Hand-over after the visit to a supplier of ready-to-mount tooling. Its customers build robot cells for machine tending and packing, and their fitters will install this without us.

They want an electric two-finger parallel gripper for collaborative arms, about 1,000 a year. It is a premium product: reliability comes before price, but price is still watched.

**What it must do**
- Open from 0 to 160 mm between bare fingertips, and go from open to shut within 1.5 s.
- Grip with a settable 25 to 120 N, and report its opening.
- Carry 6 kg by friction or 10 kg when the fingertips enclose the part, with the arm adding up to 1 g.
- Keep its grip if power fails.
- Stop closing if a hand is caught behind the fingertips.
- Point straight ahead or up to 90° to either side, with repeatable positions between. A fitter sets this with a hand tool.
- Come off the wrist by hand, without tools or a second plug to pull.

**What it must fit**
- Wrist flange ISO 9409-1-50-4-M6.
- An M8 eight-pole plug on the arm's cable: 24 V, 0.6 A steady, RS-485.
- The buyer's existing fingertips. They need a tongue 14.4 mm wide and 8.4 mm thick with a round end, two M5 holes 12 mm apart, and edge grooves 3 mm wide, 2 mm deep and 26 mm long.

**Limits**
- 310 mm from flange to the ends of the fingers.
- 240 mm wide when open.
- 1.5 kg complete.
- IP54, indoors, with dust and some splashing.
- No loose cable beyond the wrist plug.

We are a precision machining firm. Tooling has to pay back over a thousand or so units a year, and a few fitters assemble everything by hand.

# The design

I start with the loads. The grip puts 120 N on each fingertip. Ten kilograms with another 1 g from the arm is 200 N, which can lie on one finger or push sideways with 100 N on each. Six kilograms held by friction needs a coefficient of 59 / (2 × 120) = 0.25 at rest and 0.49 at 2 g, so the standard fingertips get rubber pads.

**Where 160 mm of opening goes**

Jaws on straight rails are the obvious layout. Each needs 80 mm of travel and a carriage of perhaps 40 mm, so the body is 2 × (80 + 40) = 240 mm wide. That is the whole allowance, even when shut, and the rails lie open to the dust. I choose a parallelogram on each side instead. The body is then 84 mm wide at its head, and only the open fingers are wide.

The links are 80 mm between pins and swing from -3.1° to 71.1°: 80 × (sin 71.1° + sin 3.1°) = 80 mm a side. A 70 mm link from the same start would need a sine of 1.09. The price is that the fingertips draw back by 54 mm as they open, and the robot's program must allow for it.

The two root pins of a finger are 13.5 mm apart across the body and 22.8 mm along it. Side by side, the links would close to 13.5 × cos 71.1° = 4.4 mm apart when open, less than their own thickness. Staggered, they are 26 mm apart there. They are closest with bare tips shut, at 12.2 mm. There, 200 N on one fingertip pulls the inner link with 200 × 53.6 / 12.2 = 0.88 kN.

Sideways load sets the links' width. At 25 mm, the centres of the root bushes are 22 mm apart. 100 N at 134 mm from the outer root then puts 0.6 kN on each, or 24 MPa on a 5 × 5 mm dry bush, if the outer link carries it all. Links and fingertip carriers are milled from 7075, and both end bores of a link are cut in one clamping, because equal centre distances keep the fingertips parallel.

**120 N, and no brake**

At shut, each finger needs 120 N × 0.08 m = 9.6 N m. A plain gear train from a 26 mm motor giving 40 mN m would need about 480:1, and a brake as well. A screw does both jobs. A Tr8 × 1.5 thread has a lead angle of 3.8°, and at a friction of 0.10 it cannot be driven backward.

A bronze nut on the centre line pushes short steel links against 12.5 mm levers on the outer links. By virtual work, full grip asks most at about 22° of link angle: 120 × 10.1 mm of width per mm of nut = 1.22 kN. With finger springs and pin friction I estimate 1.3 kN. The 26:1 gearhead gives 0.84 N m rated, which makes 1.36 kN at a thread friction of 0.10. The 1.1 N m peak makes the same at 0.15. Both are short-time figures, but a grip takes only a moment to build, and holding it takes no current.

The grip pulls on the screw, so it cannot buckle. Its thinnest section under this pull, 4.9 mm, sees 1,300 / 18.9 = 69 MPa of tension. An opposed pair of angular-contact bearings takes the pull into an aluminium block, which bears on ledges in both body shells. The nut has a key in each shell. The keys take the side load of unequal fingers off the screw, and the ends of the keyways stop the nut.

A tension spring pulls each finger open, so pins and thread always lie against the side that a grip loads. Three Hall sensors read a magnet in the right outer link, beyond the drive's play, and report the opening.

For a caught hand, each inner link carries a floating pad over a switch. The switches are in series and stop the motor in the closing direction only, so the fingers can still be driven open. Moulded covers close the sides between the links, and an apron on each outer link closes the body's slot as it swings.

**Turning the head and taking it off**

The body tilts in a yoke about an axis 22.5 mm from its rear. A 4 mm chamfer brings its swept radius down to 28.2 mm, inside a liner of 28.7 mm. At 90° the body's face clears the liner's lips by 0.4 mm, and that sets the height of the axis.

The payload puts 200 N × 0.218 m = 44 N m on this joint. A smooth clamp would slip without warning and would not repeat. I use a steel disc on each side with twelve tapped holes at 30°, and two M5 countersunk screws through each cheek. Four screws at about 4 kN hold 4 × 4,000 × 0.15 × 0.017 = 41 N m by friction. The conical heads take the rest; without any friction each screw would carry 640 N. The screws come right out to change the angle, and two plastic hubs carry the body meanwhile.

At the wrist, a bayonet would drag the electrical contacts sideways. I hook the tool under a 4 mm rod and rock it in until a sprung latch catches opposite. The worst moment at the coupling face is 200 N × 0.253 m = 51 N m, or about 1 kN on the latch. Latch and catch are hardened stainless steel and share a 7° wedge, which takes up wear. Spring pins carry supply and data across.

**Wires and dirt**

Four wires run under the yoke's floor, up inside one cheek and through the hollow hub, with slack for the tilt. Every plug lies in a sealed room: a cord between the shells, a foam gasket round the bearing block, O-rings at the hubs and foam round the changer's contacts. The finger slot cannot be sealed, so it holds no plug: only the fingers' roots, the greased screw and nut, sheathed cables and a varnished board. No two sockets on the control board are alike, so no lead can be swapped.

**Making and building it**

A thousand a year does not pay for casting or forging dies, so shells, yoke, changer and links are milled, with corners that a cutter can reach. Flat metal pieces are laser-cut. Covers, guards, safety pads, liner and hubs are moulded, since simple moulds should pay back.

Screw, bearings and gear motor are built as one unit, then pinned to the finished fingers. This goes into the front shell, the pivot pins are pressed in one by one, and the rear shell closes over them. Discs, hubs, yoke and changer follow. Pads change with two screws. Opening the body is slower, because each disc is screwed to both shells and has to come off first.

**Check against the hand-over note**

- Opening: 160 mm is met between bare tongues; about 150 mm with pads. Zero is reached only nominally: the nut meets its keyway's end just as the tongues touch, so the keyway must be lengthened toward the rear.
- Open to shut in 1.5 s: with bare tips, 19.1 mm of nut travel at 16 mm/s takes 1.2 s before ramps; to be tested.
- 120 N: to be tested. By calculation the nut gives 1.36 kN against the 1.3 kN needed at the worst angle, up to a thread friction of 0.10 at rated torque and 0.15 at peak, so the margin is thin. More friction would call for a higher gear ratio. The 25 N setting depends on the same friction and is to be tested too.
- Reported opening: provided; accuracy to be tested.
- Payload: 10 kg at 2 g is to be proved with a test load through the whole path, since the sums above cover only links, tilt joint and latch, and the tilt clamp's friction alone falls just short. 6 kg by friction is to be tested on real parts, oily ones above all. Oiled rubber can give well under the 0.49 needed, and a falling part can hurt someone: before release for oily parts, these must get fingertips shaped to enclose them, at extra cost for each part. This is missed as yet: the model has no such fingertips, and their shape has to be worked out from the buyer's parts. The pads are of nitrile rubber, because oil swells EPDM.
- Grip without power: holds by calculation while thread friction stays above 0.064; to be tested under vibration. The fingers cannot then be opened by hand, so a hand clamped between them would stay caught. No gripper may be released until the lead screw can be turned by hand from outside, tried on one clamped at 120 N without power. This is missed as yet: the model has no hand access to the screw. A key put in from the nose would meet the shell screw that crosses the lead screw's axis, and the links and the caught hand would leave it little room to turn, so the way in has to be worked out.
- Caught hand: missed as yet near the fingertips, elsewhere to be tested. Only the facing sides of the inner links sense a touch, and their pads end 23 mm short of the fingertip pins. The sensing must be extended to there before release.
- Tilt: met, ±90° in 30° steps, with four loose screws to look after.
- Release by hand: one button and no second plug. The force it needs once a full load has tightened the wedge is not shown, and has to be worked out.
- Flange, M8 plug and fingertip tongue: met, with four M6 clearance holes on a 50 mm circle, an eight-pole socket, and a 14.4 × 8.4 mm tongue with M5 holes 12 mm apart and 3 × 2 × 26 mm grooves.
- Supply: at standstill the driver is on for about 13 % of the time at 4.2 A, or 0.55 A. That is close to the 0.6 A allowed, and the controller must lower the current limit as speed rises; to be tested.
- Length: met, 279 of 310 mm from the flange with pads.
- Width: met, 212 of 240 mm open.
- Mass: estimated at 1.32 kg, inside 1.5 kg; to be weighed.
- IP54: to be tested, with the open finger slot as the weak spot. A wiper for the greased screw has yet to be worked out.
- No loose cable: met, all run inside changer, yoke, body and fingers.
- Reliability: open. Wear of nut and bushes, and fatigue of the screw's 4.9 mm neck under load and preload, have to be worked out.
- Price: not costed, nor is the moulds' payback; both are due before release.

design.py (build123d, millimetres) builds the pieces and their assembly, and ends with product, the parts list, where each made piece names the folder of its shop programs. Its other words: bodies: what moves as one, the first standing still; joins: how the copies of a body hold; joints: a tree, each at 0 in the pose drawn; stops: copies that meet at the end of a range; loops: pins that close a linkage; couples: gears, screws, belts and cables; followers: pushed along until they touch; springs: their two ends; cables: drawn only; order: each copy with the way it comes from, and how far; show: about six seconds of the product at work; stands: false if it is held, hung or bolted down; mounted: what a wall, door or bench holds; part_of: the larger machine; yearly: how many are made in a year; spec: the ratings, loads, sizes and flows of such a product; drives: what moves each axis; tools: tool points with their payload; unit: two parts of one bought reducer or screw. Part 1 of 3:

FILE: design.py
"""Electric two-finger parallel gripper, 160 mm stroke, on a tilting yoke and a quick tool changer."""
import functools
import math

from build123d import *


PITCH = {2: 0.4, 2.5: 0.45, 3: 0.5, 4: 0.7, 5: 0.8, 6: 1.0}
CLEARANCE = {2: 2.4, 2.5: 2.9, 3: 3.4, 4: 4.5, 5: 5.3}
LEAD_IN, PRESS, SLIP = 0.3, 0.02, 0.02  # a pin's hole is reamed so much under or over its size
TOOL_R, SMALL_R = 3.2, 1.6  # inside corners of the milled rooms

# Tool changer, robot half; heights from the rim that faces the wrist. ISO 9409-1-50-4-M6.
CHANGER_D, CUP_H, CUP_BORE, CUP_CHAMFER = 71, 16, 63, 2
WRIST_D, WRIST_DEPTH, WRIST_PCD, WRIST_HOLE, WRIST_DOWEL, WRIST_DOWEL_DEPTH = 63, 2.4, 50, 6.3, 6, 4
WRIST_BOLTS = [(WRIST_PCD / 2 * math.cos(a), WRIST_PCD / 2 * math.sin(a)) for a in map(math.radians, (45, 135, 225, 315))]
CUP_FLOOR, CUP_WELL, PIN_FLOOR = 6.8, 4, 5.4
WRIST_SEAT_D, WRIST_SEAT_Z = 11, 5.8  # for the wrist's four low-head screws, ISO 14580 or DIN 7984 M6 x 8, whose heads stay 0.8 or more under the tool
ROD_Y, ROD_Z, ROD_D, ROD_L = 26.7, 11, 4, 36
ROD_SPOT_D, ROD_SPOT_X = 5, -20  # a spot face gives the rod's drill a square start
ROCK_Y, ROCK_ANGLE, ROCK_ROOM = 26, 15, 1.2  # the rim falls away behind the rod and the pilot is relieved, so that the tool can be rocked in
SOCKET_Z, SOCKET_SEAT, SOCKET_BOSS, SOCKET_BOSS_W, SOCKET_BOSS_Z, SOCKET_THREAD = 8.7, 33.5, 24, 13, 15, 14
SOCKET_D, SOCKET_PITCH, SOCKET_FLANGE, SOCKET_L = 10, 0.75, 11, 11  # M8 socket, IEC 61076-2-104, in an M10 x 0.75 body
NOTCH_W, NOTCH_Z = 14.8, 8.4
CATCH_T, CATCH_Y, CATCH_SCREWS, CATCH_LEAD, CATCH_LEAD_H = 2, -22, [(-10, -25.8), (10, -25.8)], 0.9, 1.3
WEDGE, WEDGE_L = 7, 2.6  # the slope on which the latch draws the tool down, and its length under the catch
CONTACT_Y, CONTACT_PITCH = 5.5, 2.54
PIN_SCREWS = [(0, CONTACT_Y - 6.2), (0, CONTACT_Y + 6.2)]
PIN_BLOCK, PIN_BLOCK_H, CONTACT_SEAL_W, CONTACT_SEAL_T = (15, 7.4), 2.6, 2, 2

# Tool changer, tool half
TOOL_Z, PILOT_PLAY, HOOK_Z, HOOK_W, HOOK_Y0, HOOK_Y1, TOOL_BACK = 11, 0.04, 5, 22, 16, 30, 22.2
RING_T = 2
TOOL_SCREWS = [(x, y) for x in (-18.5, 18.5) for y in (-17, 17)]
TOOL_DOWELS = [(-24, -11), (24, -11)]
CONTACT_SCREWS = [(-11.3, CONTACT_Y), (11.3, CONTACT_Y)]
BUTTON_W, BUTTON_Y, BUTTON_Z, LATCH_TOP, LATCH_TAIL, LATCH_TRAVEL, LATCH_CHAMFER = 14, -40, 9, 15.9, -13, 2.5, 0.5
WING_W, WING_Y0, WING_Y1, WING_Z, TAKE_UP = 24, -25, -17, 12.8, 0.6  # the latch can follow scatter and wear by TAKE_UP
STEM_W, STEM_Y0, STEM_Y1, NOSE_Y, NOSE_Z, NOSE_LEAD, NOSE_ANGLE = 12, -21.2, -16.2, -23.8, 2.7, 3.8, 30
LATCH_SPRING_D, LATCH_SPRING_Y, LATCH_SPRING_L, LATCH_SPRING_Z = 5, -23, 17, 12.5
LATCH_SPRING_FLOOR = LATCH_SPRING_Z - LATCH_SPRING_D / 2 - 0.1
MOUTH_ANGLE, MOUTH_H, MOUTH_BACK = 10, 4.5, 2.4  # the hook's jaw slopes, so that the latch's spring wedges it under the rod

# Yoke
YOKE_Z = CUP_H + RING_T
TILT_Z, CHEEK_R, CHEEK_TAPER, CHEEK_IN, CHEEK_OUT, CHEEK_CHAMFER, CHEEK_ROOT = 51, 22.5, 10, 34.5, 41.5, 2, 3
SIDE_FLARE, FRONT_FLARE, BOW_ANGLE = 0.62, 0.08, 54.5  # of the foot, mm a mm of height; half the angle of its front
LIP_Z, LIP_R, LIP_Y, LIP_END, LIP_BEVEL = 28.4, 52, 36.3, 28.5, 2
TROUGH_R, LINER_T, YOKE_FLOOR, YOKE_STEP, YOKE_WELL_W, YOKE_WELL_L, YOKE_DEEP_L = 28.7, 1.2, 21, 24, 63, 43, 27
LINER_BEND = 1  # inside, where the trough meets the lips
LINER_SCREWS, LINER_BOSS_Z, LINER_HEAD_Z = [(17, -25.6), (-17, 25.6)], 23, 21.1
GROOVE_DEPTH, GROOVE_W, GROOVE_Z, KEEPER_X, KEEPER_Z, KEEPER_Y, KEEPER_BORE = 4, 20, 25.5, 37.3, 40, 15.5, 4.1
CABLE_SLOT_W, CABLE_SLOT_X, CABLE_SLOT_L, CABLE_SLOT_Z = 8.4, -33.8, 10.8, 26
LEAD_WAY_W, LEAD_WAY_H, LEAD_WAY_END, LEAD_SEAL_X, LEAD_SEAL_L = 6.6, 1.8, -10, -19.5, 6  # under the yoke's floor
DISC_D, INDEX_R, INDEX_STEP = 42, 17, 30
LOCK_M, LOCK_HEAD, LOCK_SEAT, LOCK_KEY = 5, 9.2, 9.6, 3
LOCK_L, LOCK_KEY_DEPTH, LOCK_PILOT, LOCK_TIP = 11, 2, 2.3, 118
LOCK_MARGIN, LOCK_NECK = (LOCK_SEAT - LOCK_HEAD) / 2, (LOCK_SEAT - LOCK_M) / 2
LOCK_Y, LOCK_DROP = INDEX_R * math.cos(math.radians(INDEX_STEP / 2)), INDEX_R * math.sin(math.radians(INDEX_STEP / 2))
HUB_D, HUB_BORE, HUB_L, HUB_PLATE, HUB_RIB, SPIGOT_D, SPIGOT_L = 12, 8.6, 10.5, 1.3, 1.2, 14, 1.2  # the bore passes the lead's plug
SEAL_BORE, SEAL_CORD, GLAND_L, HUB_WAY, BUNG_L = 11.5, 1.5, 2, 12.2, 4
DISC_SCREWS, DISC_THREAD = [(a, b) for a in (-9.5, 9.5) for b in (-5.5, 5.5)], 4.6  # across the body, along it
DISC_DOWEL_R, DISC_DOWEL_D, DISC_DOWEL_L, DISC_DOWEL_SEAT, DISC_PLAY = 12, 4, 8, 4.1, 0.03

# Body: x across, y from its rear to the nose, z from the parting to the face
REAR, BODY_L, BODY_T, WAIST_W, HEAD_W, BODY_CHAMFER = 28.5, 137.1, 42, 60, 84, 4
REAR_R, NECK_R, LOBE_R, LOBE_Y, NOSE_R, NOSE_X = 17, 30, 17, 103.5, 31, 10.3
TILT_Y = TILT_Z - REAR
SLOT_Z, SLOT_Y, APRON_ROOM = 12.8, 101.5, 17.8
FACE_HOLES, FACE_HOLE_D, FACE_HOLE_L = [(-10, 117.8), (10, 117.8)], 3, 4.5
WALL, ROOM_END, ROOM_Z, HUB_WALL, BOARD_Z, BOARD_T = 3.6, 73, 18, 6.5, 15.4, 1.6
SHELL_SCREWS = [(-19, 9.3), (19, 9.3), (-24, 84.5), (24, 84.5), (0, 129.8)]
SHELL_HEAD_Z, SEALED_SCREWS, SCREW_SEAL_BORE, SCREW_SEAL_SEAT = 17.5, SHELL_SCREWS[:2], 3.5, 5.6  # an O-ring goes round each screw that lies within the cord
CORD_D, CORD_GROOVE_W, CORD_GROOVE_DEPTH, CORD_INSET, CORD_BEND = 1, 1.5, 0.8, 2.1, 5
GASKET_Y, GASKET_T, GASKET_SEAT, GASKET_PROUD = 76.7, 3, 1.4, 0.9
BOARD_W, BOARD_Y0, BOARD_Y1 = 45.6, 14.2, 55.5
BOARD_SCREWS = [(x, y) for x in (-19.6, 19.6) for y in (17.6, 52.3)]
SENSOR_R, SENSOR_W, SENSOR_T, SENSOR_ARC, SENSOR_SCREW_ANGLES, SENSOR_PADS = 10.8, 8.8, 0.8, (5, 150), (5, 104), 140  # round the right outer link's root
MAGNET_D, MAGNET_T, MAGNET_SEAT, MAGNET_ANGLE, SENSOR_ANGLES = 4, 1, 2, 20, (31, 54, 77)  # sunk in that link's side, so that the Hall sensors along its path stay in their linear range
SWITCH_LEAD_D, SENSOR_LEAD_D, LEAD_BEND = 1.5, 2, 6
SWITCH_RUN, SENSOR_RUN = [(12.9, 120), (8, 70), (17, 63)], [(27.5, 96.8), (12, 88), (12, 72.5), (17, 69)]  # the leads' grooves, under the block into the motor's room
DISC_T = CHEEK_IN - WAIST_W / 2 - DISC_PLAY
LOCK_SLOPE, LOCK_RUNOUT = math.tan(math.radians(90 - LOCK_TIP / 2)), LOCK_NECK + 1.5 * PITCH[LOCK_M]

# Board sockets. A series has its pitch, its width beyond the poles, its thickness, its length along the plug's way, and how far the plug stands out
SERIES = {"JST GH": (1.25, 4.5, 4.25, 4.05, 1.2), "JST SH": (1, 3, 2.9, 4.25, 1.2), "Molex Micro-Fit": (3, 6.65, 4.4, 9.9, 7)}
SOCKETS = {  # series, poles, entry, and for each copy its board, x, y and turn. No two on a board are alike, so a lead fits only its own
    "Contact": ("JST GH", 4, "side", [("Contact board", 4, 0, 90)]),
    "Supply": ("JST GH", 4, "top", [("Control board", 19, 37.5, 90)]),
    "Phase": ("Molex Micro-Fit", 3, "top", [("Control board", -18.5, 28.2, 90)]),
    "Hall": ("JST SH", 6, "top", [("Control board", 19.5, 27.5, 90)]),
    "Sensor": ("JST SH", 5, "top", [("Control board", -19.5, 39.5, 90)]),
    "Switch": ("JST SH", 2, "top", [("Control board", -19.5, 46.9, 90)]),
    "Left switch": ("JST SH", 3, "top", [("Control board", 19.5, 46.4, 90)]),
}
SOCKET_WALL = 0.5

# Fingers: x outward from a link's centre line, y along it from its root, z across
ANGLE, SHUT, OPEN, BARE_SHUT = 46.5, 0.52, 71.1, -3.1  # of the links from the body's axis
LINK_L, LINK_W, EYE_R, BLEND_R, LINK_CHAMFER = 80, 25, 6.2, 4.5, 0.5
OUTER_ROOT, INNER_ROOT = (24, 107.3), (10.5, 130.1)
SHIELD_ROOT = tuple((a + b) / 2 for a, b in zip(OUTER_ROOT, INNER_ROOT))
OUTER_EYE = tuple(a - b for a, b in zip(OUTER_ROOT, INNER_ROOT))  # on the carrier, from its inner pivot
SHIELD_EYE, CARRIER_EYES = tuple(a / 2 for a in OUTER_EYE), [OUTER_EYE, (0, 0)]
PIN_D, BUSH_D, BUSH_L, FLANGE_D, FLANGE_T, ROOT_PIN_L, SHIELD_PIN_D, SHIELD_PIN_L = 5, 7, 5, 11, 1, 35, 3, 32
PIN_UNDER, BUSH_OVER = 0.02, 0.01  # pivot pins are ground to f7, and a pressed bush closes to about its nominal bore
END_PLAY = 0.25  # of a link between the shells
PIVOT, BUSH_FACE = PIN_D - PIN_UNDER, (LINK_W + END_PLAY) / 2 + FLANGE_T
FORK_W, OUTER_FORK_Y, INNER_FORK_Y = 16.6, 72.4, 66.5
FORK_R = 2.1  # the forks' corners are round
OUTER_HUB_R, OUTER_BACK, OUTER_TAPER = 8.3, -2, 2.9
INNER_HUB_R, INNER_FACE, INNER_BACK = 5, -3, 3.2
GUARD_W, GUARD_T, GUARD_PROUD, GUARD_Y0, GUARD_Y1, GUARD_FLOOR, APRON_R, APRON_END = 17.6, 1.8, 0.4, 9, 70.8, 0.3, 17.3, 115
GUARD_SCREWS, GUARD_SINK, APRON_RIB, APRON_DRAFT = (22, 46), 0.3, (-5.5, 8), 0.05
SAFETY_W, SAFETY_Y0, SAFETY_Y1, SAFETY_TOP, SAFETY_T = 19, 8.5, 57, -6, 1.5
SAFETY_FLOOR, SAFETY_TRAVEL, SAFETY_SEAT, SAFETY_POSTS = 0.7, 2, 1.7, [(y, z) for y in (15, 50.5) for z in (-5, 5)]
SAFETY_GAP, GATE_GAP = 0.3, 0.9  # round the pad in its pocket; wider at the root end, where its gate leaves a vestige
SWITCH_Y, SWITCH_FLOOR, SWITCH_L, SWITCH_W, SWITCH_H = 33, 2, 8.3, 5.3, 4.2
SWITCH_LEAD_Y, SWITCH_LEAD_Z, GROMMET_D = 21.5, 6, 4.5
ANCHOR_X, ANCHOR_Y, ANCHOR_D, ANCHOR_L, ANCHOR_NECK, ANCHOR_BOSS = 6.9, 45, 3, 10, 8.5, -2  # of the finger spring, on the inner link's back
SPRING_WAY_W, SPRING_WAY_X, SPRING_WAY_Y = 7, 2.6, 11  # where that spring passes the link's hub
COVER_IN, COVER_OUT = 12.7, 15
COVER_OUTLINE = [(-5.5, 24.8, 3.5), (7.4, 27.3, 6), (3.6, 66, 8), (-0.5, 77.3, 7), (-5.5, 78.5, 4.5)]  # x, y, radius of each corner
ARM_Z0, ARM_Z1, ARM_T, ARM_BACK, ARM_DRAFT, ARM_SLEEVE = 3.6, 8.8, 3, 3.7, 0.3, 6.4
ARM_SLOT, SLEEVE_DRAFT = 1, 1.2  # the sleeve is slotted, so that the cover can swell and warm between its pins
COVER_BOSS_D, COVER_BORE, COVER_PIN_L, KNURL_L = 5.6, 2.8, 24, 4
COVER_EDGE = COVER_OUTLINE[0][1] - COVER_OUTLINE[0][2]
TONGUE_W, TONGUE_T, TONGUE_TIP, TONGUE_HOLES, TONGUE_ROOT = 14.4, 8.4, 38, 12, 10.5
TONGUE_GROOVE_W, TONGUE_GROOVE_DEPTH, TONGUE_GROOVE_L = 3, 2, 26
TONGUE_CENTRE, TONGUE_BACK = TONGUE_TIP - TONGUE_W / 2, TONGUE_T - EYE_R
PAD_T, PAD_Y0, PAD_BACK = 5, 6.5, 1.4
INSERT_Y0, INSERT_Y1, INSERT_WEB, INSERT_WALL = 13.6, 34.6, 2.5, 1.5

# Drive, heights from the body's rear
MOTOR_D, MOTOR_L, GEAR_L, GEAR_RATIO, GEAR_PILOT, GEAR_PCD, GEAR_SHAFT, SHAFT_FLAT = 26, 30, 23, 26, 16, 20, 5, 2
GEAR_FACE, BLOCK_Y0, BEARING_Y, BLOCK_W, BLOCK_T, PLATE_T, COUPLING_ROOM, SHOULDER_D, SHOULDER_T = 57.5, 60, 76.5, 31, 29, 25, 24.4, 14.4, 3
BEARING_BORE, BEARING_D, BEARING_W, RETAINER_T, SHIM_T, LOCK_NUT_T = 6, 17, 6, 3, 0.2, 3  # the shim is picked so that the retainer nips the outer rings
BLOCK_Y1, BLOCK_SEAT = BEARING_Y + 2 * BEARING_W + SHIM_T, BLOCK_T / 2 + 0.03
BLOCK_SCREWS, FLANGE_SCREWS = ([(x, y) for x in (-a, a) for y in (-b, b)] for a, b in ((12, 8.5), (12.5, 9.5)))
GEAR_SCREWS = [(GEAR_PCD / 2 * math.cos(a), GEAR_PCD / 2 * math.sin(a)) for a in map(math.radians, (90, 210, 330))]
COUPLING_D, COUPLING_Y, COUPLING_L, COUPLING_HUB = 15, 59, 14, 5
SET_SCREWS_Y = COUPLING_Y + COUPLING_HUB / 2, COUPLING_Y + COUPLING_L - COUPLING_HUB / 2
SCREW_D, SCREW_LEAD, SCREW_Y0, SCREW_Y1, TAIL_PITCH, COLLAR_D, COLLAR_T = 8, 1.5, 68.2, 124.5, 0.75, 10, 2
STUB, TAIL_END, JOURNAL, COLLAR, SCREW_TOP = (y - SCREW_Y0 for y in (COUPLING_Y + COUPLING_L, BEARING_Y, BEARING_Y + 1.5, BLOCK_Y1 - SHIM_T, SCREW_Y1))  # from the lead screw's tail
TAIL_RELIEF, SCREW_RELIEF, SCREW_START, FLATS_L = 4.9, 6.1, COLLAR + COLLAR_T + 2.4, 4.4
LEVER_L, LEVER_ANGLE, LEVER_R, NUT_T, NUT_EAR, NUT_FOOT, NUT_TOP = 12.5, 208, 4.3, 12.6, 7.5, 9.5, 4.8
LEVER_BUSH_D, LEVER_BUSH_L, BUSH_GRIP = 5.5, 10, 0.04  # a rolled bush is so much larger than its reamed seat
KEY_Y0, KEY_Y1, KEY_Z, KEY_PLAY, KEYWAY_W, KEYWAY_Z = -9.3, 4.6, 15.5, 0.1, 6, 15.8
ROD_LINK_L, ROD_LINK_R, ROD_LINK_T, ROD_PIN_D, ROD_PIN_L = 13, 3.6, 2, 4, 25  # the shells shut these pins in
ROD_PIVOT = ROD_PIN_D - PIN_UNDER


def polar(length, angle, start=(0, 0)):
    """The point that lies so far from start, at an angle from +y toward +x."""
    return start[0] + length * math.sin(math.radians(angle)), start[1] + length * math.cos(math.radians(angle))


INDEX_HOLES = [polar(INDEX_R, a + INDEX_STEP / 2) for a in range(0, 360, INDEX_STEP)]


def lever_pin(angle):
    return polar(LEVER_L, LEVER_ANGLE + angle, OUTER_ROOT)


def nut_height(angle):
    x, y = lever_pin(angle)
    return y + math.sqrt(ROD_LINK_L**2 - (x - NUT_EAR) ** 2)


def outer_face(y):
    """The outer link's tapered face, which runs off its hub."""
    return OUTER_HUB_R / math.cos(math.radians(OUTER_TAPER)) - y * math.tan(math.radians(OUTER_TAPER))


def belt(*wheels):
    """The outline drawn taut, anticlockwise, round wheels (x, y, radius); a negative radius is a hollow."""
    spans = []
    for (x0, y0, r0), (x1, y1, r1) in zip(wheels, wheels[1:] + wheels[:1]):
        turn = math.atan2(y1 - y0, x1 - x0) - math.acos(max(-1, min(1, (r0 - r1) / math.hypot(x1 - x0, y1 - y0))))
        out = Vector(math.cos(turn), math.sin(turn))
        spans.append((Vector(x0, y0) + out * r0, Vector(x1, y1) + out * r1, Vector(-out.Y, out.X)))
    edges = []
    for (a, b, way), (c, _, _) in zip(spans, spans[1:] + spans[:1]):
        if (b - a).length > 1e-5:
            edges.append(Edge.make_line(a, b))
        if (c - b).length > 1e-5:
            edges.append(Edge.make_tangent_arc(b, way, c))
    return Face(Wire(edges))


def corners(builder, hollow=False):
    """The sharp corners of a sketch: those that stand out, or the hollow ones."""
    found = []
    for face in builder.faces():
        for vertex in face.vertices():
            at = Vector(vertex)
            ways = [e.tangent_at(t) * (1 - 2 * t) for e in face.edges() for t in (0, 1) if (e.position_at(t) - at).length < 1e-5]
            between = ways[0] + ways[1]
            if between.length > 0.02 and face.is_inside(at + between.normalized() * 0.05) != hollow:
                found.append(vertex)
    return found


def turned(*profile):
    """A solid of revolution about z from (diameter, height) corners."""
    return Solid.revolve(Face(Wire.make_polygon([(d / 2, 0, z) for d, z in profile])), 360, Axis.Z)


class Bore(BasePartObject):
    """A stepped hole down from the current locations: (diameter, depth) corners from its mouth to its end."""

    def __init__(self, *steps):
        super().__init__(turned((0, 0), *[(d, -z) for d, z in steps], *([(0, -steps[-1][1])] if steps[-1][0] else [])), mode=Mode.SUBTRACT)


def plain(d, depth):
    return (d, 0), (d, depth)


def seat(d, depth, through=False):
    """A reamed hole with its lead-in."""
    mouth = (d + 2 * LEAD_IN, 0), (d, LEAD_IN)
    return (*mouth, (d, depth - LEAD_IN), (d + 2 * LEAD_IN, depth)) if through else (*mouth, (d, depth))


def blind_seat(d, depth):
    """A reamed hole with room under the reamer."""
    return *seat(d, depth), (d - 0.2, depth), (d - 0.2, depth + 0.6)


def tapped(m, depth):
    """A blind thread, drilled 1.5 pitches deeper with a flat bottom."""
    return *plain(m, depth), (m - PITCH[m], depth), (m - PITCH[m], depth + 1.5 * PITCH[m] + 0.05)


def countersunk(m, depth, sunk=0.0):
    head = 2.24 * m + 2 * sunk
    return (head, 0), (CLEARANCE[m], (head - CLEARANCE[m]) / 2), (CLEARANCE[m], depth)


def facing(origin, way):
    """The place on a face whose outward normal is way."""
    return Plane(origin, z_dir=way).location


# ---------------------------------------------------------------- tool changer


def wedge_z(y):
    """The slope that the catch and the latch's nose share."""
    return CUP_FLOOR + (y - CATCH_Y + WEDGE_L) * math.tan(math.radians(WEDGE))


def make_robot_half():
    r = CHANGER_D / 2
    with BuildSketch(Plane.XY.offset(SOCKET_BOSS_Z)) as room:
        Circle(CUP_BORE / 2)
        with Locations((0, TOOL_BACK + ROCK_ROOM)):
            Rectangle(CHANGER_D, CHANGER_D, align=(Align.CENTER, Align.MIN), mode=Mode.SUBTRACT)
        with Locations((0, HOOK_Y1 + 1)):  # the hook clocks the tool in this bay
            Rectangle(HOOK_W, 12, align=(Align.CENTER, Align.MAX))
        fillet(corners(room), TOOL_R)
        fillet(corners(room, hollow=True), 2)
    with BuildSketch(Plane.XY.offset(CUP_FLOOR)) as floor:
        add(room.sketch_local)
        with Locations((-SOCKET_BOSS, 0)):
            Rectangle(12, SOCKET_BOSS_W, align=(Align.MAX, Align.CENTER), mode=Mode.SUBTRACT)
        fillet(corners(floor), TOOL_R)
        fillet(corners(floor, hollow=True), 1)
    with BuildPart() as cup:
        with BuildSketch(Plane.XZ):
            Polygon((0, WRIST_DEPTH), (WRIST_D / 2, WRIST_DEPTH), (WRIST_D / 2, LEAD_IN), (WRIST_D / 2 + LEAD_IN, 0), (r - CUP_CHAMFER, 0), (r, CUP_CHAMFER), (r, CUP_H), (0, CUP_H), align=None)
        revolve()
        extrude(room.sketch, CUP_H, mode=Mode.SUBTRACT)
        chamfer(cup.faces().sort_by(Axis.Z)[-1].inner_wires()[0].edges(), LEAD_IN)
        extrude(floor.sketch, CUP_H, mode=Mode.SUBTRACT)
        with BuildSketch(Plane.XY.offset(PIN_FLOOR)):  # for the spring pins
            with Locations((0, CONTACT_Y)):
                RectangleRounded(22, 18.4, TOOL_R)
        extrude(amount=CUP_H, mode=Mode.SUBTRACT)
        with BuildSketch(Plane.XY.offset(CUP_WELL)):  # for the hook
            with Locations((0, HOOK_Y1 + 1)):
                RectangleRounded(HOOK_W, HOOK_Y1 - HOOK_Y0 + 3.5, TOOL_R, align=(Align.CENTER, Align.MAX))
        extrude(amount=CUP_H, mode=Mode.SUBTRACT)
        with BuildSketch():  # for the latch's nose
            with Locations((0, NOSE_Y - TAKE_UP - 2)):
                RectangleRounded(STEM_W + 1.2, 14.6, TOOL_R, align=(Align.CENTER, Align.MIN))
        extrude(amount=CUP_H, mode=Mode.SUBTRACT)
        with Locations((0, -CUP_BORE / 2, NOTCH_Z)):
            Box(NOTCH_W, 10, CUP_H, align=(Align.CENTER, Align.CENTER, Align.MIN), mode=Mode.SUBTRACT)
        with Locations(Pos(0, ROCK_Y, CUP_H) * Rot(-ROCK_ANGLE, 0, 0)):
            Box(CHANGER_D, 20, 5, align=(Align.CENTER, Align.MIN, Align.MIN), mode=Mode.SUBTRACT)
        with Locations(*[(*p, CUP_FLOOR) for p in WRIST_BOLTS]):
            Bore(*plain(WRIST_SEAT_D, CUP_FLOOR - WRIST_SEAT_Z), (WRIST_HOLE, CUP_FLOOR - WRIST_SEAT_Z), (WRIST_HOLE, CUP_FLOOR))
        with Locations(*[(*p, CUP_FLOOR) for p in CATCH_SCREWS]):
            Bore(*plain(2.5, CUP_FLOOR))
        with Locations(*[(*p, PIN_FLOOR) for p in PIN_SCREWS]):
            Bore(*plain(2, PIN_FLOOR))
        with Locations((WRIST_PCD / 2, 0, CUP_FLOOR)):  # the wrist's dowel
            Bore(*seat(WRIST_DOWEL, CUP_FLOOR))
        with Locations(facing((-r, ROD_Y, ROD_Z), (-1, 0, 0))):
            Bore(*plain(ROD_SPOT_D, r + ROD_SPOT_X))
        with Locations(facing((ROD_SPOT_X, ROD_Y, ROD_Z), (-1, 0, 0))):
            Bore(*blind_seat(ROD_D - PRESS, ROD_L / 2 - ROD_SPOT_X))
        with Locations(facing((-r, 0, SOCKET_Z), (-1, 0, 0))):
            core = SOCKET_D - SOCKET_PITCH
            Bore(*plain(SOCKET_FLANGE, r - SOCKET_SEAT), (SOCKET_D, r - SOCKET_SEAT), (SOCKET_D, SOCKET_THREAD), (core, SOCKET_THREAD), (core, SOCKET_THREAD + 1.5 * SOCKET_PITCH + 0.05))
    return cup.part


def make_catch():
    """Its edge is ground to the wedge below and to a lead-in above."""
    with BuildPart() as catch:
        with BuildSketch() as outline:
            Circle(CUP_BORE / 2 - 0.3)
            with Locations((0, CATCH_Y)):
                Rectangle(2 * CATCH_SCREWS[1][0] + 7.6, 12, align=(Align.CENTER, Align.MAX), mode=Mode.INTERSECT)
            fillet(corners(outline), 1.5)
        extrude(amount=CATCH_T)
        with BuildSketch(Plane.YZ):
            Polygon((CATCH_Y - WEDGE_L, 0), (CATCH_Y, 0), (CATCH_Y, wedge_z(CATCH_Y) - CUP_FLOOR), align=None)
            Polygon((CATCH_Y, CATCH_T - CATCH_LEAD_H), (CATCH_Y, CATCH_T), (CATCH_Y - CATCH_LEAD, CATCH_T), align=None)
        extrude(amount=CUP_BORE / 2, both=True, mode=Mode.SUBTRACT)
        with Locations(*[(*p, CATCH_T) for p in CATCH_SCREWS]):
            Bore(*countersunk(2.5, CATCH_T))
    return catch.part


def make_tool_half():
    r, hook = (CUP_BORE - PILOT_PLAY) / 2, HOOK_W - PILOT_PLAY
    with BuildSketch() as way:  # of the latch
        with Locations((0, LATCH_TAIL + LATCH_TRAVEL)):
            RectangleRounded(BUTTON_W + 0.2, 30, SMALL_R, align=(Align.CENTER, Align.MAX))
    with BuildPart() as tool:
        with BuildSketch(Plane.XY.offset(TOOL_Z)) as pilot:
            Circle(r)
            with Locations((0, -ROCK_ROOM)):
                Circle(r, mode=Mode.INTERSECT)
            with Locations((0, TOOL_BACK)):
                Rectangle(CHANGER_D, CHANGER_D, align=(Align.CENTER, Align.MIN), mode=Mode.SUBTRACT)
            with Locations((0, HOOK_Y1)):
                Rectangle(hook, HOOK_Y1 - HOOK_Y0, align=(Align.CENTER, Align.MAX))
            with Locations((-SOCKET_BOSS + 2.5, 0)):
                Rectangle(12, SOCKET_BOSS_W + 1.6, align=(Align.MAX, Align.CENTER), mode=Mode.SUBTRACT)
            fillet(corners(pilot), TOOL_R + 0.3)
            fillet(corners(pilot, hollow=True), SMALL_R)
        extrude(amount=CUP_H - TOOL_Z)
        with BuildSketch(Plane.XY.offset(HOOK_Z)):
            with Locations((0, HOOK_Y1)):
                RectangleRounded(hook, HOOK_Y1 - HOOK_Y0, TOOL_R + 0.3, align=(Align.CENTER, Align.MAX))
        extrude(amount=TOOL_Z - HOOK_Z)
        chamfer(tool.edges().group_by(Axis.Z)[0], LEAD_IN)
        with BuildSketch(Plane.XY.offset(BUTTON_Z)):  # the latch's bed
            with Locations((0, WING_Y0 - 0.8)):
                RectangleRounded(WING_W - 1, 22.6, 2, align=(Align.CENTER, Align.MIN))
        extrude(amount=TOOL_Z - BUTTON_Z)
        with Locations(Pos(0, ROD_Y, ROD_Z) * Rot(-MOUTH_ANGLE, 0, 0) * Pos(0, -MOUTH_BACK, -ROD_D / 2)):
            Box(HOOK_W + 2, 10, MOUTH_H, align=(Align.CENTER, Align.MIN, Align.MIN), mode=Mode.SUBTRACT)
        extrude(way.sketch, CUP_H, mode=Mode.SUBTRACT)
        with BuildSketch():  # the window for the contact board's plug
            with Locations((0, CONTACT_Y)):
                RectangleRounded(16, 10.5, SMALL_R)
        extrude(amount=CUP_H, mode=Mode.SUBTRACT)
        with BuildSketch(Plane.XY.offset(WING_Z)) as ledge:
            add(way.sketch)
            with Locations((0, WING_Y0 - TAKE_UP)):
                RectangleRounded(WING_W + 0.4, WING_Y1 - WING_Y0 + TAKE_UP + LATCH_TRAVEL + 0.5, SMALL_R, align=(Align.CENTER, Align.MIN))
            fillet(corners(ledge, hollow=True), SMALL_R + 0.2)
        extrude(amount=CUP_H, mode=Mode.SUBTRACT)
        with BuildSketch(Plane.XY.offset(LATCH_SPRING_FLOOR)):
            with Locations((0, LATCH_SPRING_Y + LATCH_SPRING_L)):
                RectangleRounded(LATCH_SPRING_D + 3.2, 10, SMALL_R, align=(Align.CENTER, Align.MAX))
        extrude(amount=CUP_H, mode=Mode.SUBTRACT)
        with Locations(*[facing((*p, TOOL_Z), (0, 0, -1)) for p in TOOL_SCREWS]):
            Bore(*countersunk(4, CUP_H - TOOL_Z))
        with Locations(*[(*p, CUP_H) for p in CONTACT_SCREWS]):
            Bore(*plain(2, CUP_H - TOOL_Z))
        with Locations(*[(*p, CUP_H) for p in TOOL_DOWELS]):
            Bore(*seat(3 - PRESS, CUP_H - TOOL_Z))
    return tool.part


def make_latch():
    with BuildPart() as latch:
        with BuildSketch(Plane.XY.offset(BUTTON_Z)) as slide:
            with Locations((0, BUTTON_Y)):
                RectangleRounded(BUTTON_W, LATCH_TAIL - BUTTON_Y, 2, align=(Align.CENTER, Align.MIN))
        extrude(amount=LATCH_TOP - BUTTON_Z)
        with BuildSketch(Plane.XY.offset(WING_Z)) as wings:
            add(slide.sketch_local)
            with Locations((0, WING_Y0)):
                RectangleRounded(WING_W, WING_Y1 - WING_Y0, SMALL_R + 0.2, align=(Align.CENTER, Align.MIN))
            fillet(corners(wings, hollow=True), SMALL_R)
        extrude(amount=LATCH_TOP - WING_Z)
        levels = latch.edges().group_by(Axis.Z)
        chamfer(levels[0] + levels[-1], LATCH_CHAMFER)
        with BuildSketch(Plane.YZ):  # stem and nose, with the wedge above and the lead-in below
            Polygon((STEM_Y1, NOSE_Z), (STEM_Y1, BUTTON_Z + 1), (STEM_Y0, BUTTON_Z + 1), (STEM_Y0, wedge_z(STEM_Y0)), (NOSE_Y, wedge_z(NOSE_Y)), (NOSE_Y, NOSE_Z + NOSE_LEAD),
                    (NOSE_Y + NOSE_LEAD * math.tan(math.radians(NOSE_ANGLE)), NOSE_Z), align=None)
        extrude(amount=STEM_W / 2, both=True)
        with Locations(facing((0, LATCH_TAIL, LATCH_SPRING_Z), (0, 1, 0))):
            Bore(*plain(LATCH_SPRING_D + 0.3, LATCH_TAIL - LATCH_SPRING_Y))
    return latch.part


def make_blue_ring():
    with BuildPart() as ring:
        with BuildSketch():
            Circle(CHANGER_D / 2)
            with Locations((-4, 4)):  # the lead comes down to the contact board here
                RectangleRounded(24, 13.5, 2, mode=Mode.SUBTRACT)
            with Locations(*TOOL_SCREWS):
                Circle(CLEARANCE[4] / 2, mode=Mode.SUBTRACT)
            with Locations(*TOOL_DOWELS):
                Circle(CLEARANCE[3] / 2, mode=Mode.SUBTRACT)
        extrude(amount=RING_T)
    return ring.part


def make_contact_seal():
    """Closed-cell foam round the spring pins; the contact board squeezes it by 30 %."""
    with BuildPart() as seal:
        with BuildSketch():
            RectangleRounded(*PIN_BLOCK, CONTACT_SEAL_W / 2)
            Rectangle(*[size - 2 * CONTACT_SEAL_W for size in PIN_BLOCK], mode=Mode.SUBTRACT)
        extrude(amount=CONTACT_SEAL_T)
    return seal.part


def make_contact_board():
    with BuildPart() as board:
        with BuildSketch():
            RectangleRounded(29, 16, 2)
            with Locations(*[(x, 0) for x, _ in CONTACT_SCREWS]):
                Circle(1.1, mode=Mode.SUBTRACT)
        extrude(amount=BOARD_T)
    return board.part


# ---------------------------------------------------------------- yoke


def foot_section(z):
    """The yoke's foot at a height: a cone under the cheeks, a flatter bow in front and behind."""
    r, front = CHANGER_D / 2 + SIDE_FLARE * (z - YOKE_Z), CHANGER_D / 2 + FRONT_FLARE * (z - YOKE_Z)
    x, y = polar(r, BOW_ANGLE)
    spots = [(x, -y), (r, 0), (x, y), (0, front), (-x, y), (-r, 0), (-x, -y), (0, -front), (x, -y)]
    return Face(Wire([Edge.make_three_point_arc(*[(*p, z) for p in spots[k : k + 3]]) for k in range(0, 8, 2)]))


def lip_bevel():
    """What a 90 degree cutter takes from the front lip as it follows the bow."""
    tip, reach, radius = LIP_Z - LIP_BEVEL - 1, LIP_BEVEL + 2, LIP_R + 1
    half = math.degrees(math.asin(LIP_END / radius))
    with BuildPart() as bevel:
        with BuildSketch(Plane.YZ.rotated((0, 0, -half))):
            Polygon((-radius, tip), (-radius + reach, tip + reach), (-radius - reach, tip + reach), align=None)
        revolve(revolution_arc=2 * half)
        with Locations(*[(*polar(radius, 180 + a), tip) for a in (-half, half)]):
            Cone(0.05, reach + 0.05, reach, align=(Align.CENTER, Align.CENTER, Align.MIN))
    return Pos(0, LIP_R - LIP_Y) * bevel.part


def cheek_outline():
    taper = math.radians(CHEEK_TAPER)
    foot = CHEEK_R / math.cos(taper) + (TILT_Z - YOKE_Z) * math.tan(taper)
    return belt((foot, YOKE_Z, 0), (0, TILT_Z, CHEEK_R), (-foot, YOKE_Z, 0))


def make_yoke():
    top = TILT_Z + CHEEK_R
    with BuildPart() as yoke:
        with BuildSketch(Plane.YZ):
            add(cheek_outline())
        extrude(amount=CHEEK_OUT, both=True)
        chamfer(yoke.edges().filter_by(lambda e: abs(e.center().X) > CHEEK_OUT - 0.01 and e.center().Z > YOKE_Z + 1), CHEEK_CHAMFER)
        with Locations((0, 0, YOKE_Z)):
            Box(2 * CHEEK_IN, 2 * CHEEK_OUT, LIP_Z + CHEEK_ROOT + 1 - YOKE_Z, align=(Align.CENTER, Align.CENTER, Align.MIN))
        with BuildSketch(Plane.XZ):
            with Locations((0, LIP_Z)):
                RectangleRounded(2 * CHEEK_IN, top, CHEEK_ROOT, align=(Align.CENTER, Align.MIN))
        extrude(amount=CHEEK_OUT, both=True, mode=Mode.SUBTRACT)
        loft([foot_section(YOKE_Z), foot_section(top + 1)], ruled=True, mode=Mode.INTERSECT)
        with PolarLocations(0, 2):
            add(lip_bevel(), mode=Mode.SUBTRACT)
        for floor, length in ((YOKE_STEP, YOKE_WELL_L), (YOKE_FLOOR, YOKE_DEEP_L)):  # the well in which the body's rear swings
            with BuildSketch(Plane.XY.offset(floor)):
                RectangleRounded(YOKE_WELL_W, length, 5.2)
            extrude(amount=top, mode=Mode.SUBTRACT)
        with BuildSketch(Plane.XY.offset(GROOVE_Z)):  # the tilt hubs slide down these grooves
            RectangleRounded(2 * (CHEEK_IN + GROOVE_DEPTH), GROOVE_W, 5.2)
        extrude(amount=top, mode=Mode.SUBTRACT)
        for width, length, depth in ((CABLE_SLOT_W, CABLE_SLOT_L, CABLE_SLOT_Z - YOKE_Z), (LEAD_WAY_W, LEAD_WAY_END - CABLE_SLOT_X, LEAD_WAY_H)):  # the lead's way
            with BuildSketch(Plane.XY.offset(YOKE_Z)):
                with Locations((CABLE_SLOT_X, 0)):
                    RectangleRounded(length, width, TOOL_R, align=(Align.MIN, Align.CENTER))
            extrude(amount=depth, mode=Mode.SUBTRACT)
        with Locations(*[(*p, YOKE_STEP) for p in TOOL_SCREWS]):
            Bore(*plain(4, YOKE_STEP - YOKE_Z))
        with Locations(*[(*p, YOKE_FLOOR) for p in TOOL_DOWELS]):
            Bore(*plain(3 + SLIP, YOKE_FLOOR - YOKE_Z))
        with Locations(*[(*p, LIP_Z) for p in LINER_SCREWS]):
            Bore(*plain(6, LIP_Z - LINER_BOSS_Z), (2.5, LIP_Z - LINER_BOSS_Z), (2.5, LIP_Z - LINER_HEAD_Z), (5, LIP_Z - LINER_HEAD_Z), (5, LIP_Z - YOKE_Z))
        with Locations(*[facing((s * CHEEK_OUT, y, TILT_Z - LOCK_DROP), (s, 0, 0)) for s in (-1, 1) for y in (-LOCK_Y, LOCK_Y)]):
            Bore((LOCK_SEAT, 0), (CLEARANCE[LOCK_M], (LOCK_SEAT - CLEARANCE[LOCK_M]) / 2), (CLEARANCE[LOCK_M], CHEEK_OUT - CHEEK_IN))
        with Locations(*[facing((x, LIP_Y, KEEPER_Z), (0, 1, 0)) for x in (-KEEPER_X, KEEPER_X)]):
            Bore(*plain(KEEPER_BORE, LIP_Y - KEEPER_Y), (2, LIP_Y - KEEPER_Y), (2, LIP_Y))
    return yoke.part


def liner_section(thickness):
    """All that lies under the liner, up to so far into it."""
    with BuildSketch(Plane.YZ) as under:
        Rectangle(4 * LIP_Y, 2 * (LIP_Z + thickness))
        with Locations((0, TILT_Z)):
            Circle(TROUGH_R + LINER_T - thickness, mode=Mode.SUBTRACT)
        fillet([corner for corner in under.vertices() if abs(corner.X) < TROUGH_R], LINER_BEND + thickness)
    return under.sketch


def make_liner():
    with BuildPart() as liner:
        with BuildSketch(Plane.XY.offset(YOKE_Z)) as plan:
            Rectangle(YOKE_WELL_W - 0.4, 2 * LIP_Y)
            for side in (-1, 1):
                with Locations((0, side * (LIP_R - LIP_Y))):
                    Circle(LIP_R - 2.3, mode=Mode.INTERSECT)
            with Locations((-YOKE_WELL_W / 2, 0), (YOKE_WELL_W / 2, 0)):
                Rectangle(4, YOKE_WELL_L - 2.4, mode=Mode.SUBTRACT)
            with Locations((-YOKE_WELL_W / 2, 0)):  # the lead comes up here
                RectangleRounded(13, CABLE_SLOT_W, 2, mode=Mode.SUBTRACT)
        extrude(amount=TILT_Z - YOKE_Z)
        extrude(liner_section(LINER_T), CHEEK_OUT, both=True, mode=Mode.INTERSECT)
        extrude(liner_section(0), CHEEK_OUT, both=True, mode=Mode.SUBTRACT)
        with Locations(*[(*p, LINER_BOSS_Z) for p in LINER_SCREWS]):
            Cone(2.3, 2.4, LIP_Z - LINER_BOSS_Z, align=(Align.CENTER, Align.CENTER, Align.MIN))
        with Locations(*[facing((*p, LINER_BOSS_Z), (0, 0, -1)) for p in LINER_SCREWS]):
            Bore((1.8, 0), (1.7, LIP_Z - LINER_BOSS_Z))
    return liner.part


def make_tilt_hub():
    """Slides down a cheek's groove and carries the index disc; origin on the tilt axis, z toward the body."""
    foot, back = GROOVE_Z + 0.1 - TILT_Z, GROOVE_DEPTH - 0.1
    with BuildPart() as hub:
        with BuildSketch() as plate:
            Circle(CHEEK_R - 0.1)
            Rectangle(2 * CHEEK_R, -foot, align=(Align.CENTER, Align.MAX))
            Rectangle(GROOVE_W - 1.6, 3 * CHEEK_R, mode=Mode.INTERSECT)
        extrude(amount=-HUB_PLATE)
        with BuildSketch():  # a hoop of rib, open below, in which the lead runs
            add(plate.sketch)
            Rectangle(HUB_BORE + 2 * HUB_RIB, 3 * CHEEK_R, mode=Mode.INTERSECT)
            with Locations((0, CHEEK_R - 2)):
                Rectangle(HUB_BORE, 3 * CHEEK_R, align=(Align.CENTER, Align.MAX), mode=Mode.SUBTRACT)
        extrude(amount=-back)
        with Locations((0, KEEPER_Z - TILT_Z, -HUB_PLATE)):  # for the keeper screw
            Box(GROOVE_W, CLEARANCE[2], back, align=(Align.CENTER, Align.CENTER, Align.MAX), mode=Mode.SUBTRACT)
        with Locations((0, foot)):
            Box(HUB_BORE, 15, 2 * back, mode=Mode.SUBTRACT)
        add(turned((0, 0), (HUB_D - 0.15, 0), (HUB_D - 0.35, HUB_L - 0.6), (HUB_D - 1.2, HUB_L), (0, HUB_L)))
        fillet(hub.edges().filter_by(GeomType.CIRCLE).filter_by(lambda e: abs(2 * e.radius - HUB_D + 0.15) < 0.01), 0.4)
        with Locations((0, 0, HUB_L)):
            Bore((HUB_BORE - 0.35, 0), (HUB_BORE - 0.1, HUB_L + HUB_PLATE))
    return hub.part


def make_index_disc():
    """Origin on the body's side, z toward the cheek."""
    with BuildPart() as disc:
        with BuildSketch(Plane.XZ):
            r, s, h = DISC_D / 2, SPIGOT_D / 2 - 0.03, HUB_D / 2
            Polygon((h, -SPIGOT_L), (s - LEAD_IN, -SPIGOT_L), (s, LEAD_IN - SPIGOT_L), (s, 0), (r - 0.4, 0), (r, 0.4), (r, DISC_T - 0.4), (r - 0.4, DISC_T),
                    (h + LEAD_IN, DISC_T), (h, DISC_T - LEAD_IN), align=None)
        revolve()
        with Locations((0, 0, DISC_T)):
            with Locations(*INDEX_HOLES):
                Bore(*plain(LOCK_M, DISC_T))
            with PolarLocations(DISC_DOWEL_R, 2):
                Bore(*seat(DISC_DOWEL_D - PRESS, DISC_T))
            with Locations(*DISC_SCREWS):
                Bore(*countersunk(3, DISC_T, 0.15))
    return disc.part


def lock_screw_profile():
    """(diameter, height) from the tip to the head's top."""
    return [(LOCK_M - 1, -LOCK_L), (LOCK_M, 0.5 - LOCK_L), (LOCK_M, -LOCK_NECK), (LOCK_HEAD, -LOCK_MARGIN), (LOCK_HEAD, 0)]


def make_lock_screw():
    """Tightened to 5 N m in an index disc, it clamps the cheek to the disc with about 4 kN."""
    profile = lock_screw_profile()
    with BuildPart() as screw:
        with BuildSketch(Plane.XZ):
            Polygon((0, profile[0][1]), *[(d / 2, z) for d, z in profile], (0, 0), align=None)
        revolve()
        Bore(*plain(LOCK_KEY, LOCK_PILOT), (0, LOCK_PILOT + LOCK_SLOPE * LOCK_KEY / 2))
        with BuildSketch():
            RegularPolygon(LOCK_KEY / 2 + 0.03, 6, major_radius=False)
        extrude(amount=-LOCK_KEY_DEPTH, mode=Mode.SUBTRACT)
    return screw.part


# ---------------------------------------------------------------- body


def body_outline():
    x, lobe = WAIST_W / 2, HEAD_W / 2 - LOBE_R
    neck = LOBE_Y - math.sqrt((NECK_R + LOBE_R) ** 2 - (x + NECK_R - lobe) ** 2) - 0.05
    right = [(x - REAR_R, REAR_R, REAR_R), (x + NECK_R, neck, -NECK_R), (lobe, LOBE_Y, LOBE_R), (NOSE_X, BODY_L - NOSE_R, NOSE_R)]
    return belt(*right, *[(-a, b, r) for a, b, r in reversed(right)])


def cord_runs():
    """Centre lines of the sealing cord: round the rear from one hub's O-ring to the other's, and from each of them to the block's gasket."""
    x, r, gap = WAIST_W / 2 - CORD_INSET, REAR_R - CORD_INSET, SPIGOT_D / 2
    y = TILT_Y - gap
    dx = x - r + math.sqrt(r * r - (REAR_R - y) ** 2)
    rear = Wire([Edge.make_tangent_arc((r - x, CORD_INSET), (-1, 0), (-dx, y)), Edge.make_line((r - x, CORD_INSET), (x - r, CORD_INSET)), Edge.make_tangent_arc((x - r, CORD_INSET), (1, 0), (dx, y))])
    foot, bend, turned_in = (x, TILT_Y + gap), (x, GASKET_Y - CORD_BEND), (x - CORD_BEND, GASKET_Y)
    side = Wire([Edge.make_line(foot, bend), Edge.make_tangent_arc(bend, (0, 1), turned_in), Edge.make_line(turned_in, (BLOCK_W / 2 + 0.1, GASKET_Y))])
    return [rear, side, side.mirror(Plane.YZ)]


def motor_room(board_bosses):
    inside, end = WAIST_W / 2 - WALL, GEAR_FACE + 0.5
    with BuildSketch() as room:
        Polygon((0, WALL), (14.5, WALL), (14.5, 13.5), (WAIST_W / 2 - HUB_WALL, 13.5), (WAIST_W / 2 - HUB_WALL, 32), (inside, 37), (inside, ROOM_END),
                (BLOCK_W / 2 + 0.1, ROOM_END), (BLOCK_W / 2 + 0.1, end), (0, end), align=None)
        mirror(about=Plane.YZ)
        if board_bosses:
            for x, y0, y1 in ((14.5, 0, BOARD_SCREWS[0][1] + 3.5), (BLOCK_W / 2 + 0.1, BOARD_SCREWS[1][1] - 3.5, end)):
                with Locations((-x - 10, y0), (x + 10, y0)):
                    Rectangle(20, y1 - y0, align=(Align.CENTER, Align.MIN), mode=Mode.SUBTRACT)
        fillet(corners(room), TOOL_R)
    return room.sketch


def pin_seats(front):
    """For the outer, inner and shield pins. All are pressed into the front shell; the outer pair alone locates the rear one."""
    fits = (-PRESS,) * 3 if front else (SLIP, 0.07, 0.1)
    return [d + fit for d, fit in zip((PIVOT, PIVOT, SHIELD_PIN_D), fits)]


def lead_runs():
    """Centre lines of the grooves for the right and left switch's and the sensor's lead, each with its width."""
    switch, sensor = (Wire(FilletPolyline(*run, radius=LEAD_BEND, mode=Mode.PRIVATE).edges()) for run in (SWITCH_RUN, SENSOR_RUN))
    return [(switch, SWITCH_LEAD_D), (switch.mirror(Plane.YZ), SWITCH_LEAD_D), (sensor, SENSOR_LEAD_D)]


def sensor_outline(play=0):
    """The sensor board, about the outer link's root."""
    first, last = SENSOR_ARC
    with BuildSketch() as outline:
        SlotArc(Edge.make_three_point_arc(*[polar(SENSOR_R, a) for a in (first, (first + last) / 2, last)]), SENSOR_W + 2 * play)
    return outline.sketch


def sensor_screws(root=OUTER_ROOT):
    return [polar(SENSOR_R, a, root) for a in SENSOR_SCREW_ANGLES]

@functools.cache
def shell_blank(front):
    """What both shells share: outside, rooms, the nut's keyway, and the seats of the block, the pins and the discs."""
    block, (outer, inner, shield) = BLOCK_W / 2 + 0.1, pin_seats(front)
    with BuildPart() as shell:
        extrude(body_outline(), BODY_T / 2, dir=(0, 0, 1))
        chamfer(shell.edges().group_by(Axis.Z)[-1], BODY_CHAMFER)
        extrude(motor_room(False), BOARD_Z, dir=(0, 0, 1), mode=Mode.SUBTRACT)
        extrude(motor_room(front), ROOM_Z, dir=(0, 0, 1), mode=Mode.SUBTRACT)
        with BuildSketch():  # the finger slot, with a post at the nose
            with Locations((0, SLOT_Y)):
                Rectangle(2 * HEAD_W, BODY_L, align=(Align.CENTER, Align.MIN))
            with Locations(OUTER_ROOT, (-OUTER_ROOT[0], OUTER_ROOT[1])):
                Circle(APRON_ROOM)
            with Locations((0, OUTER_ROOT[1] - APRON_ROOM)):
                Rectangle(2 * OUTER_ROOT[0], APRON_ROOM, align=(Align.CENTER, Align.MIN))
            with Locations((0, BLOCK_Y1 - 2 * TOOL_R)):
                RectangleRounded(2 * (block + TOOL_R), 16, TOOL_R, align=(Align.CENTER, Align.MIN))
            with Locations((0, GEAR_FACE - 2)):
                Rectangle(2 * block, 30, align=(Align.CENTER, Align.MIN))
            with Locations((0, ROOM_END)):
                Rectangle(2 * (block + TOOL_R + 1), ROOM_END - GEAR_FACE - 0.5, align=(Align.CENTER, Align.MAX))
            with Locations((0, SHELL_SCREWS[-1][1] - 3.6)):
                RectangleRounded(7.2, 20, 3, align=(Align.CENTER, Align.MIN), mode=Mode.SUBTRACT)
        extrude(amount=SLOT_Z, mode=Mode.SUBTRACT)
        with BuildSketch():  # the bearing block is keyed in here
            with Locations((0, BLOCK_Y0 - 0.03)):
                Rectangle(2 * block, BLOCK_Y1 - BLOCK_Y0 + 0.06, align=(Align.CENTER, Align.MIN))
                Rectangle(2 * (block + TOOL_R + 1), ROOM_END - BLOCK_Y0 + 0.03, align=(Align.CENTER, Align.MIN))
            with Locations((0, BLOCK_Y1 + 0.03)):
                RectangleRounded(2 * (block + TOOL_R), 2 * TOOL_R + 0.03, TOOL_R, align=(Align.CENTER, Align.MAX))
        extrude(amount=BLOCK_SEAT, mode=Mode.SUBTRACT)
        with BuildSketch():  # takes the nut's side loads off the screw, and stops it at both ends
            low, high = nut_height(BARE_SHUT) + KEY_Y0, nut_height(OPEN) + KEY_Y1 + 0.2
            with Locations((0, low)):
                RectangleRounded(KEYWAY_W, high - low, SMALL_R, align=(Align.CENTER, Align.MIN))
        extrude(amount=KEYWAY_Z, mode=Mode.SUBTRACT)
        with Locations(*[facing((s * WAIST_W / 2, TILT_Y, 0), (s, 0, 0)) for s in (-1, 1)]):  # half of the seat for a disc's spigot and the O-ring behind it
            Bore(*seat(SPIGOT_D, SPIGOT_L + GLAND_L), (HUB_WAY, SPIGOT_L + GLAND_L), (HUB_WAY, HUB_WALL + 1))
        flange = BUSH_FACE - SLOT_Z
        for (x, y), bore in ((OUTER_ROOT, outer), (INNER_ROOT, inner)):
            with Locations(*[facing((s * x, y, SLOT_Z), (0, 0, -1)) for s in (-1, 1)]):
                Bore(*plain(FLANGE_D + 0.4, flange), *[(d, z + flange) for d, z in blind_seat(bore, ROOT_PIN_L / 2 + 0.1 - BUSH_FACE)])
        with Locations(*[facing((s * SHIELD_ROOT[0], SHIELD_ROOT[1], SLOT_Z), (0, 0, -1)) for s in (-1, 1)]):
            Bore(*blind_seat(shield, SHIELD_PIN_L / 2 + 0.1 - SLOT_Z))
        with Locations(*[(*p, BODY_T / 2) for p in FACE_HOLES]):
            Bore(*plain(FACE_HOLE_D, FACE_HOLE_L))
        with Locations(*[facing((s * WAIST_W / 2, TILT_Y + b, a), (s, 0, 0)) for s in (-1, 1) for a, b in DISC_SCREWS if a > 0]):
            Bore(*tapped(3, DISC_THREAD))
        with Locations(*[facing((s * WAIST_W / 2, TILT_Y, DISC_DOWEL_R), (s, 0, 0)) for s in (-1, 1)]):
            Bore(*blind_seat(DISC_DOWEL_D + SLIP, DISC_DOWEL_SEAT))
    return shell.part


def make_front_shell():
    runs, pocket = lead_runs(), Pos(*OUTER_ROOT) * sensor_outline(0.3)
    with BuildPart() as shell:
        add(shell_blank(True))
        extrude(pocket, BOARD_Z, dir=(0, 0, 1), mode=Mode.SUBTRACT)
        for run, width in runs:
            extrude(Face(run.offset_2d(width / 2)), BLOCK_SEAT + width, dir=(0, 0, 1), mode=Mode.SUBTRACT)
        with BuildSketch():
            for run in cord_runs():
                add(Face(run.offset_2d(CORD_GROOVE_W / 2)))
        extrude(amount=CORD_GROOVE_DEPTH, dir=(0, 0, 1), mode=Mode.SUBTRACT)
        with Locations(*[facing(p, (0, 0, -1)) for p in SHELL_SCREWS]):
            Bore(*tapped(3, 9))
        with Locations(*[facing(p, (0, 0, -1)) for p in SEALED_SCREWS]):
            Bore(*plain(SCREW_SEAL_SEAT, CORD_GROOVE_DEPTH))
        with Locations(*[facing((*p, BOARD_Z), (0, 0, -1)) for p in BOARD_SCREWS + sensor_screws()]):
            Bore(*tapped(2, 4))
    return shell.part


def make_rear_shell():
    with BuildPart() as shell:
        add(shell_blank(False))
        with Locations(*[(*p, BODY_T / 2) for p in SHELL_SCREWS]):
            Bore(*plain(6, BODY_T / 2 - SHELL_HEAD_Z), (CLEARANCE[3], BODY_T / 2 - SHELL_HEAD_Z), (CLEARANCE[3], BODY_T / 2))
    return shell.part


def make_control_board():
    with BuildPart() as board:
        with BuildSketch():
            with Locations((0, BOARD_Y0)):
                RectangleRounded(BOARD_W, BOARD_Y1 - BOARD_Y0, 3, align=(Align.CENTER, Align.MIN))
            with Locations(*BOARD_SCREWS):
                Circle(1.1, mode=Mode.SUBTRACT)
        extrude(amount=BOARD_T)
    return board.part


def make_sensor_board():
    """Origin on the outer link's root; its parts face that link."""
    outline = sensor_outline().mirror(Plane.YZ)
    with BuildPart() as board:
        extrude(outline, SENSOR_T, dir=(0, 0, 1))
        with Locations(*[(-x, y, SENSOR_T) for x, y in sensor_screws((0, 0))]):
            Bore(*plain(2.2, SENSOR_T))
    return board.part


# ---------------------------------------------------------------- drive


def make_bearing_block():
    height = BLOCK_Y1 - BLOCK_Y0
    with BuildPart() as block:
        Box(BLOCK_W, BLOCK_T, height, align=(Align.CENTER, Align.CENTER, Align.MIN))
        chamfer(block.edges().filter_by(Axis.Z), LEAD_IN)
        with BuildSketch(Plane.XY.offset(GASKET_Y - BLOCK_Y0)):
            Rectangle(BLOCK_W + 2, BLOCK_T + 2)
            Rectangle(BLOCK_W - 2 * GASKET_SEAT, BLOCK_T - 2 * GASKET_SEAT, mode=Mode.SUBTRACT)
        extrude(amount=GASKET_T / 2, both=True, mode=Mode.SUBTRACT)
        with Locations((0, 0, height)):
            Bore(*seat(BEARING_D, BLOCK_Y1 - BEARING_Y), (SHOULDER_D, BLOCK_Y1 - BEARING_Y), (SHOULDER_D, height))
            with Locations(*BLOCK_SCREWS):
                Bore(*tapped(2.5, 7))
        with Locations(Rot(180, 0, 0)):
            Bore(*seat(COUPLING_ROOM, BEARING_Y - BLOCK_Y0 - SHOULDER_T))
            with Locations(*FLANGE_SCREWS):
                Bore(*tapped(2.5, 7))
        with Locations(facing((0, -BLOCK_T / 2, SET_SCREWS_Y[1] - BLOCK_Y0), (0, -1, 0))):  # the key reaches the coupling's set screw
            Bore(*plain(3.6, BLOCK_T / 2))
    return block.part


def make_gasket():
    """Closed-cell foam in the bearing block's groove; the shells squeeze it by 25 to 38 %."""
    with BuildPart() as gasket:
        with BuildSketch():
            RectangleRounded(BLOCK_W + 2 * GASKET_PROUD, BLOCK_T + 2 * GASKET_PROUD, GASKET_PROUD)
            Rectangle(BLOCK_W - 2 * GASKET_SEAT, BLOCK_T - 2 * GASKET_SEAT, mode=Mode.SUBTRACT)
        extrude(amount=GASKET_T)
    return gasket.part


def make_retainer():
    with BuildPart() as plate:
        with BuildSketch():
            RectangleRounded(BLOCK_W, PLATE_T, 2)
            Circle(SHOULDER_D / 2, mode=Mode.SUBTRACT)
        extrude(amount=RETAINER_T)
        with Locations(*[(*p, RETAINER_T) for p in BLOCK_SCREWS]):
            Bore(*countersunk(2.5, RETAINER_T))
    return plate.part


def make_motor_flange():
    thick = BLOCK_Y0 - GEAR_FACE
    with BuildPart() as flange:
        with BuildSketch():
            RectangleRounded(BLOCK_W, PLATE_T, 2)
            with Locations(*FLANGE_SCREWS):
                Circle(CLEARANCE[2.5] / 2, mode=Mode.SUBTRACT)
        extrude(amount=thick)
        Cylinder(COUPLING_ROOM / 2 - 0.06, thick + 1.2, align=(Align.CENTER, Align.CENTER, Align.MIN))
        chamfer(flange.edges().group_by(Axis.Z)[-1], LEAD_IN)
        with Locations((0, 0, thick + 1.2)):
            Bore(*plain(GEAR_PILOT, thick + 1.2))
            with Locations(*GEAR_SCREWS):
                Bore(*plain(2.2, thick + 1.2))
    return flange.part


def lead_screw_profile():
    """(diameter, height): stub for the coupling, M6 x 0.75 for the bearings' nut, relief, journal, collar, relief, Tr8 x 1.5."""
    stub = GEAR_SHAFT - SLIP
    return [(stub - 2 * LEAD_IN, 0), (stub, LEAD_IN), (stub, STUB), (BEARING_BORE, STUB + 0.5), (BEARING_BORE, TAIL_END), (TAIL_RELIEF, TAIL_END), (TAIL_RELIEF, JOURNAL), (BEARING_BORE, JOURNAL), (BEARING_BORE, COLLAR),
            (COLLAR_D, COLLAR), (COLLAR_D, COLLAR + COLLAR_T), (SCREW_RELIEF, COLLAR + COLLAR_T), (SCREW_RELIEF, SCREW_START), (SCREW_D, SCREW_START), (SCREW_D, SCREW_TOP - 1), (SCREW_D - 2, SCREW_TOP)]


def make_lead_screw():
    with BuildPart() as screw:
        with BuildSketch(Plane.XZ):
            Polygon((0, 0), *[(d / 2, z) for d, z in lead_screw_profile()], (0, SCREW_TOP), align=None)
        revolve()
        with GridLocations(0, 2 * SHAFT_FLAT + 2, 1, 2):  # for the set screw, and for a spanner while the bearings' nut is tightened
            Box(GEAR_SHAFT, 2, FLATS_L, align=(Align.CENTER, Align.CENTER, Align.MIN), mode=Mode.SUBTRACT)
    return screw.part
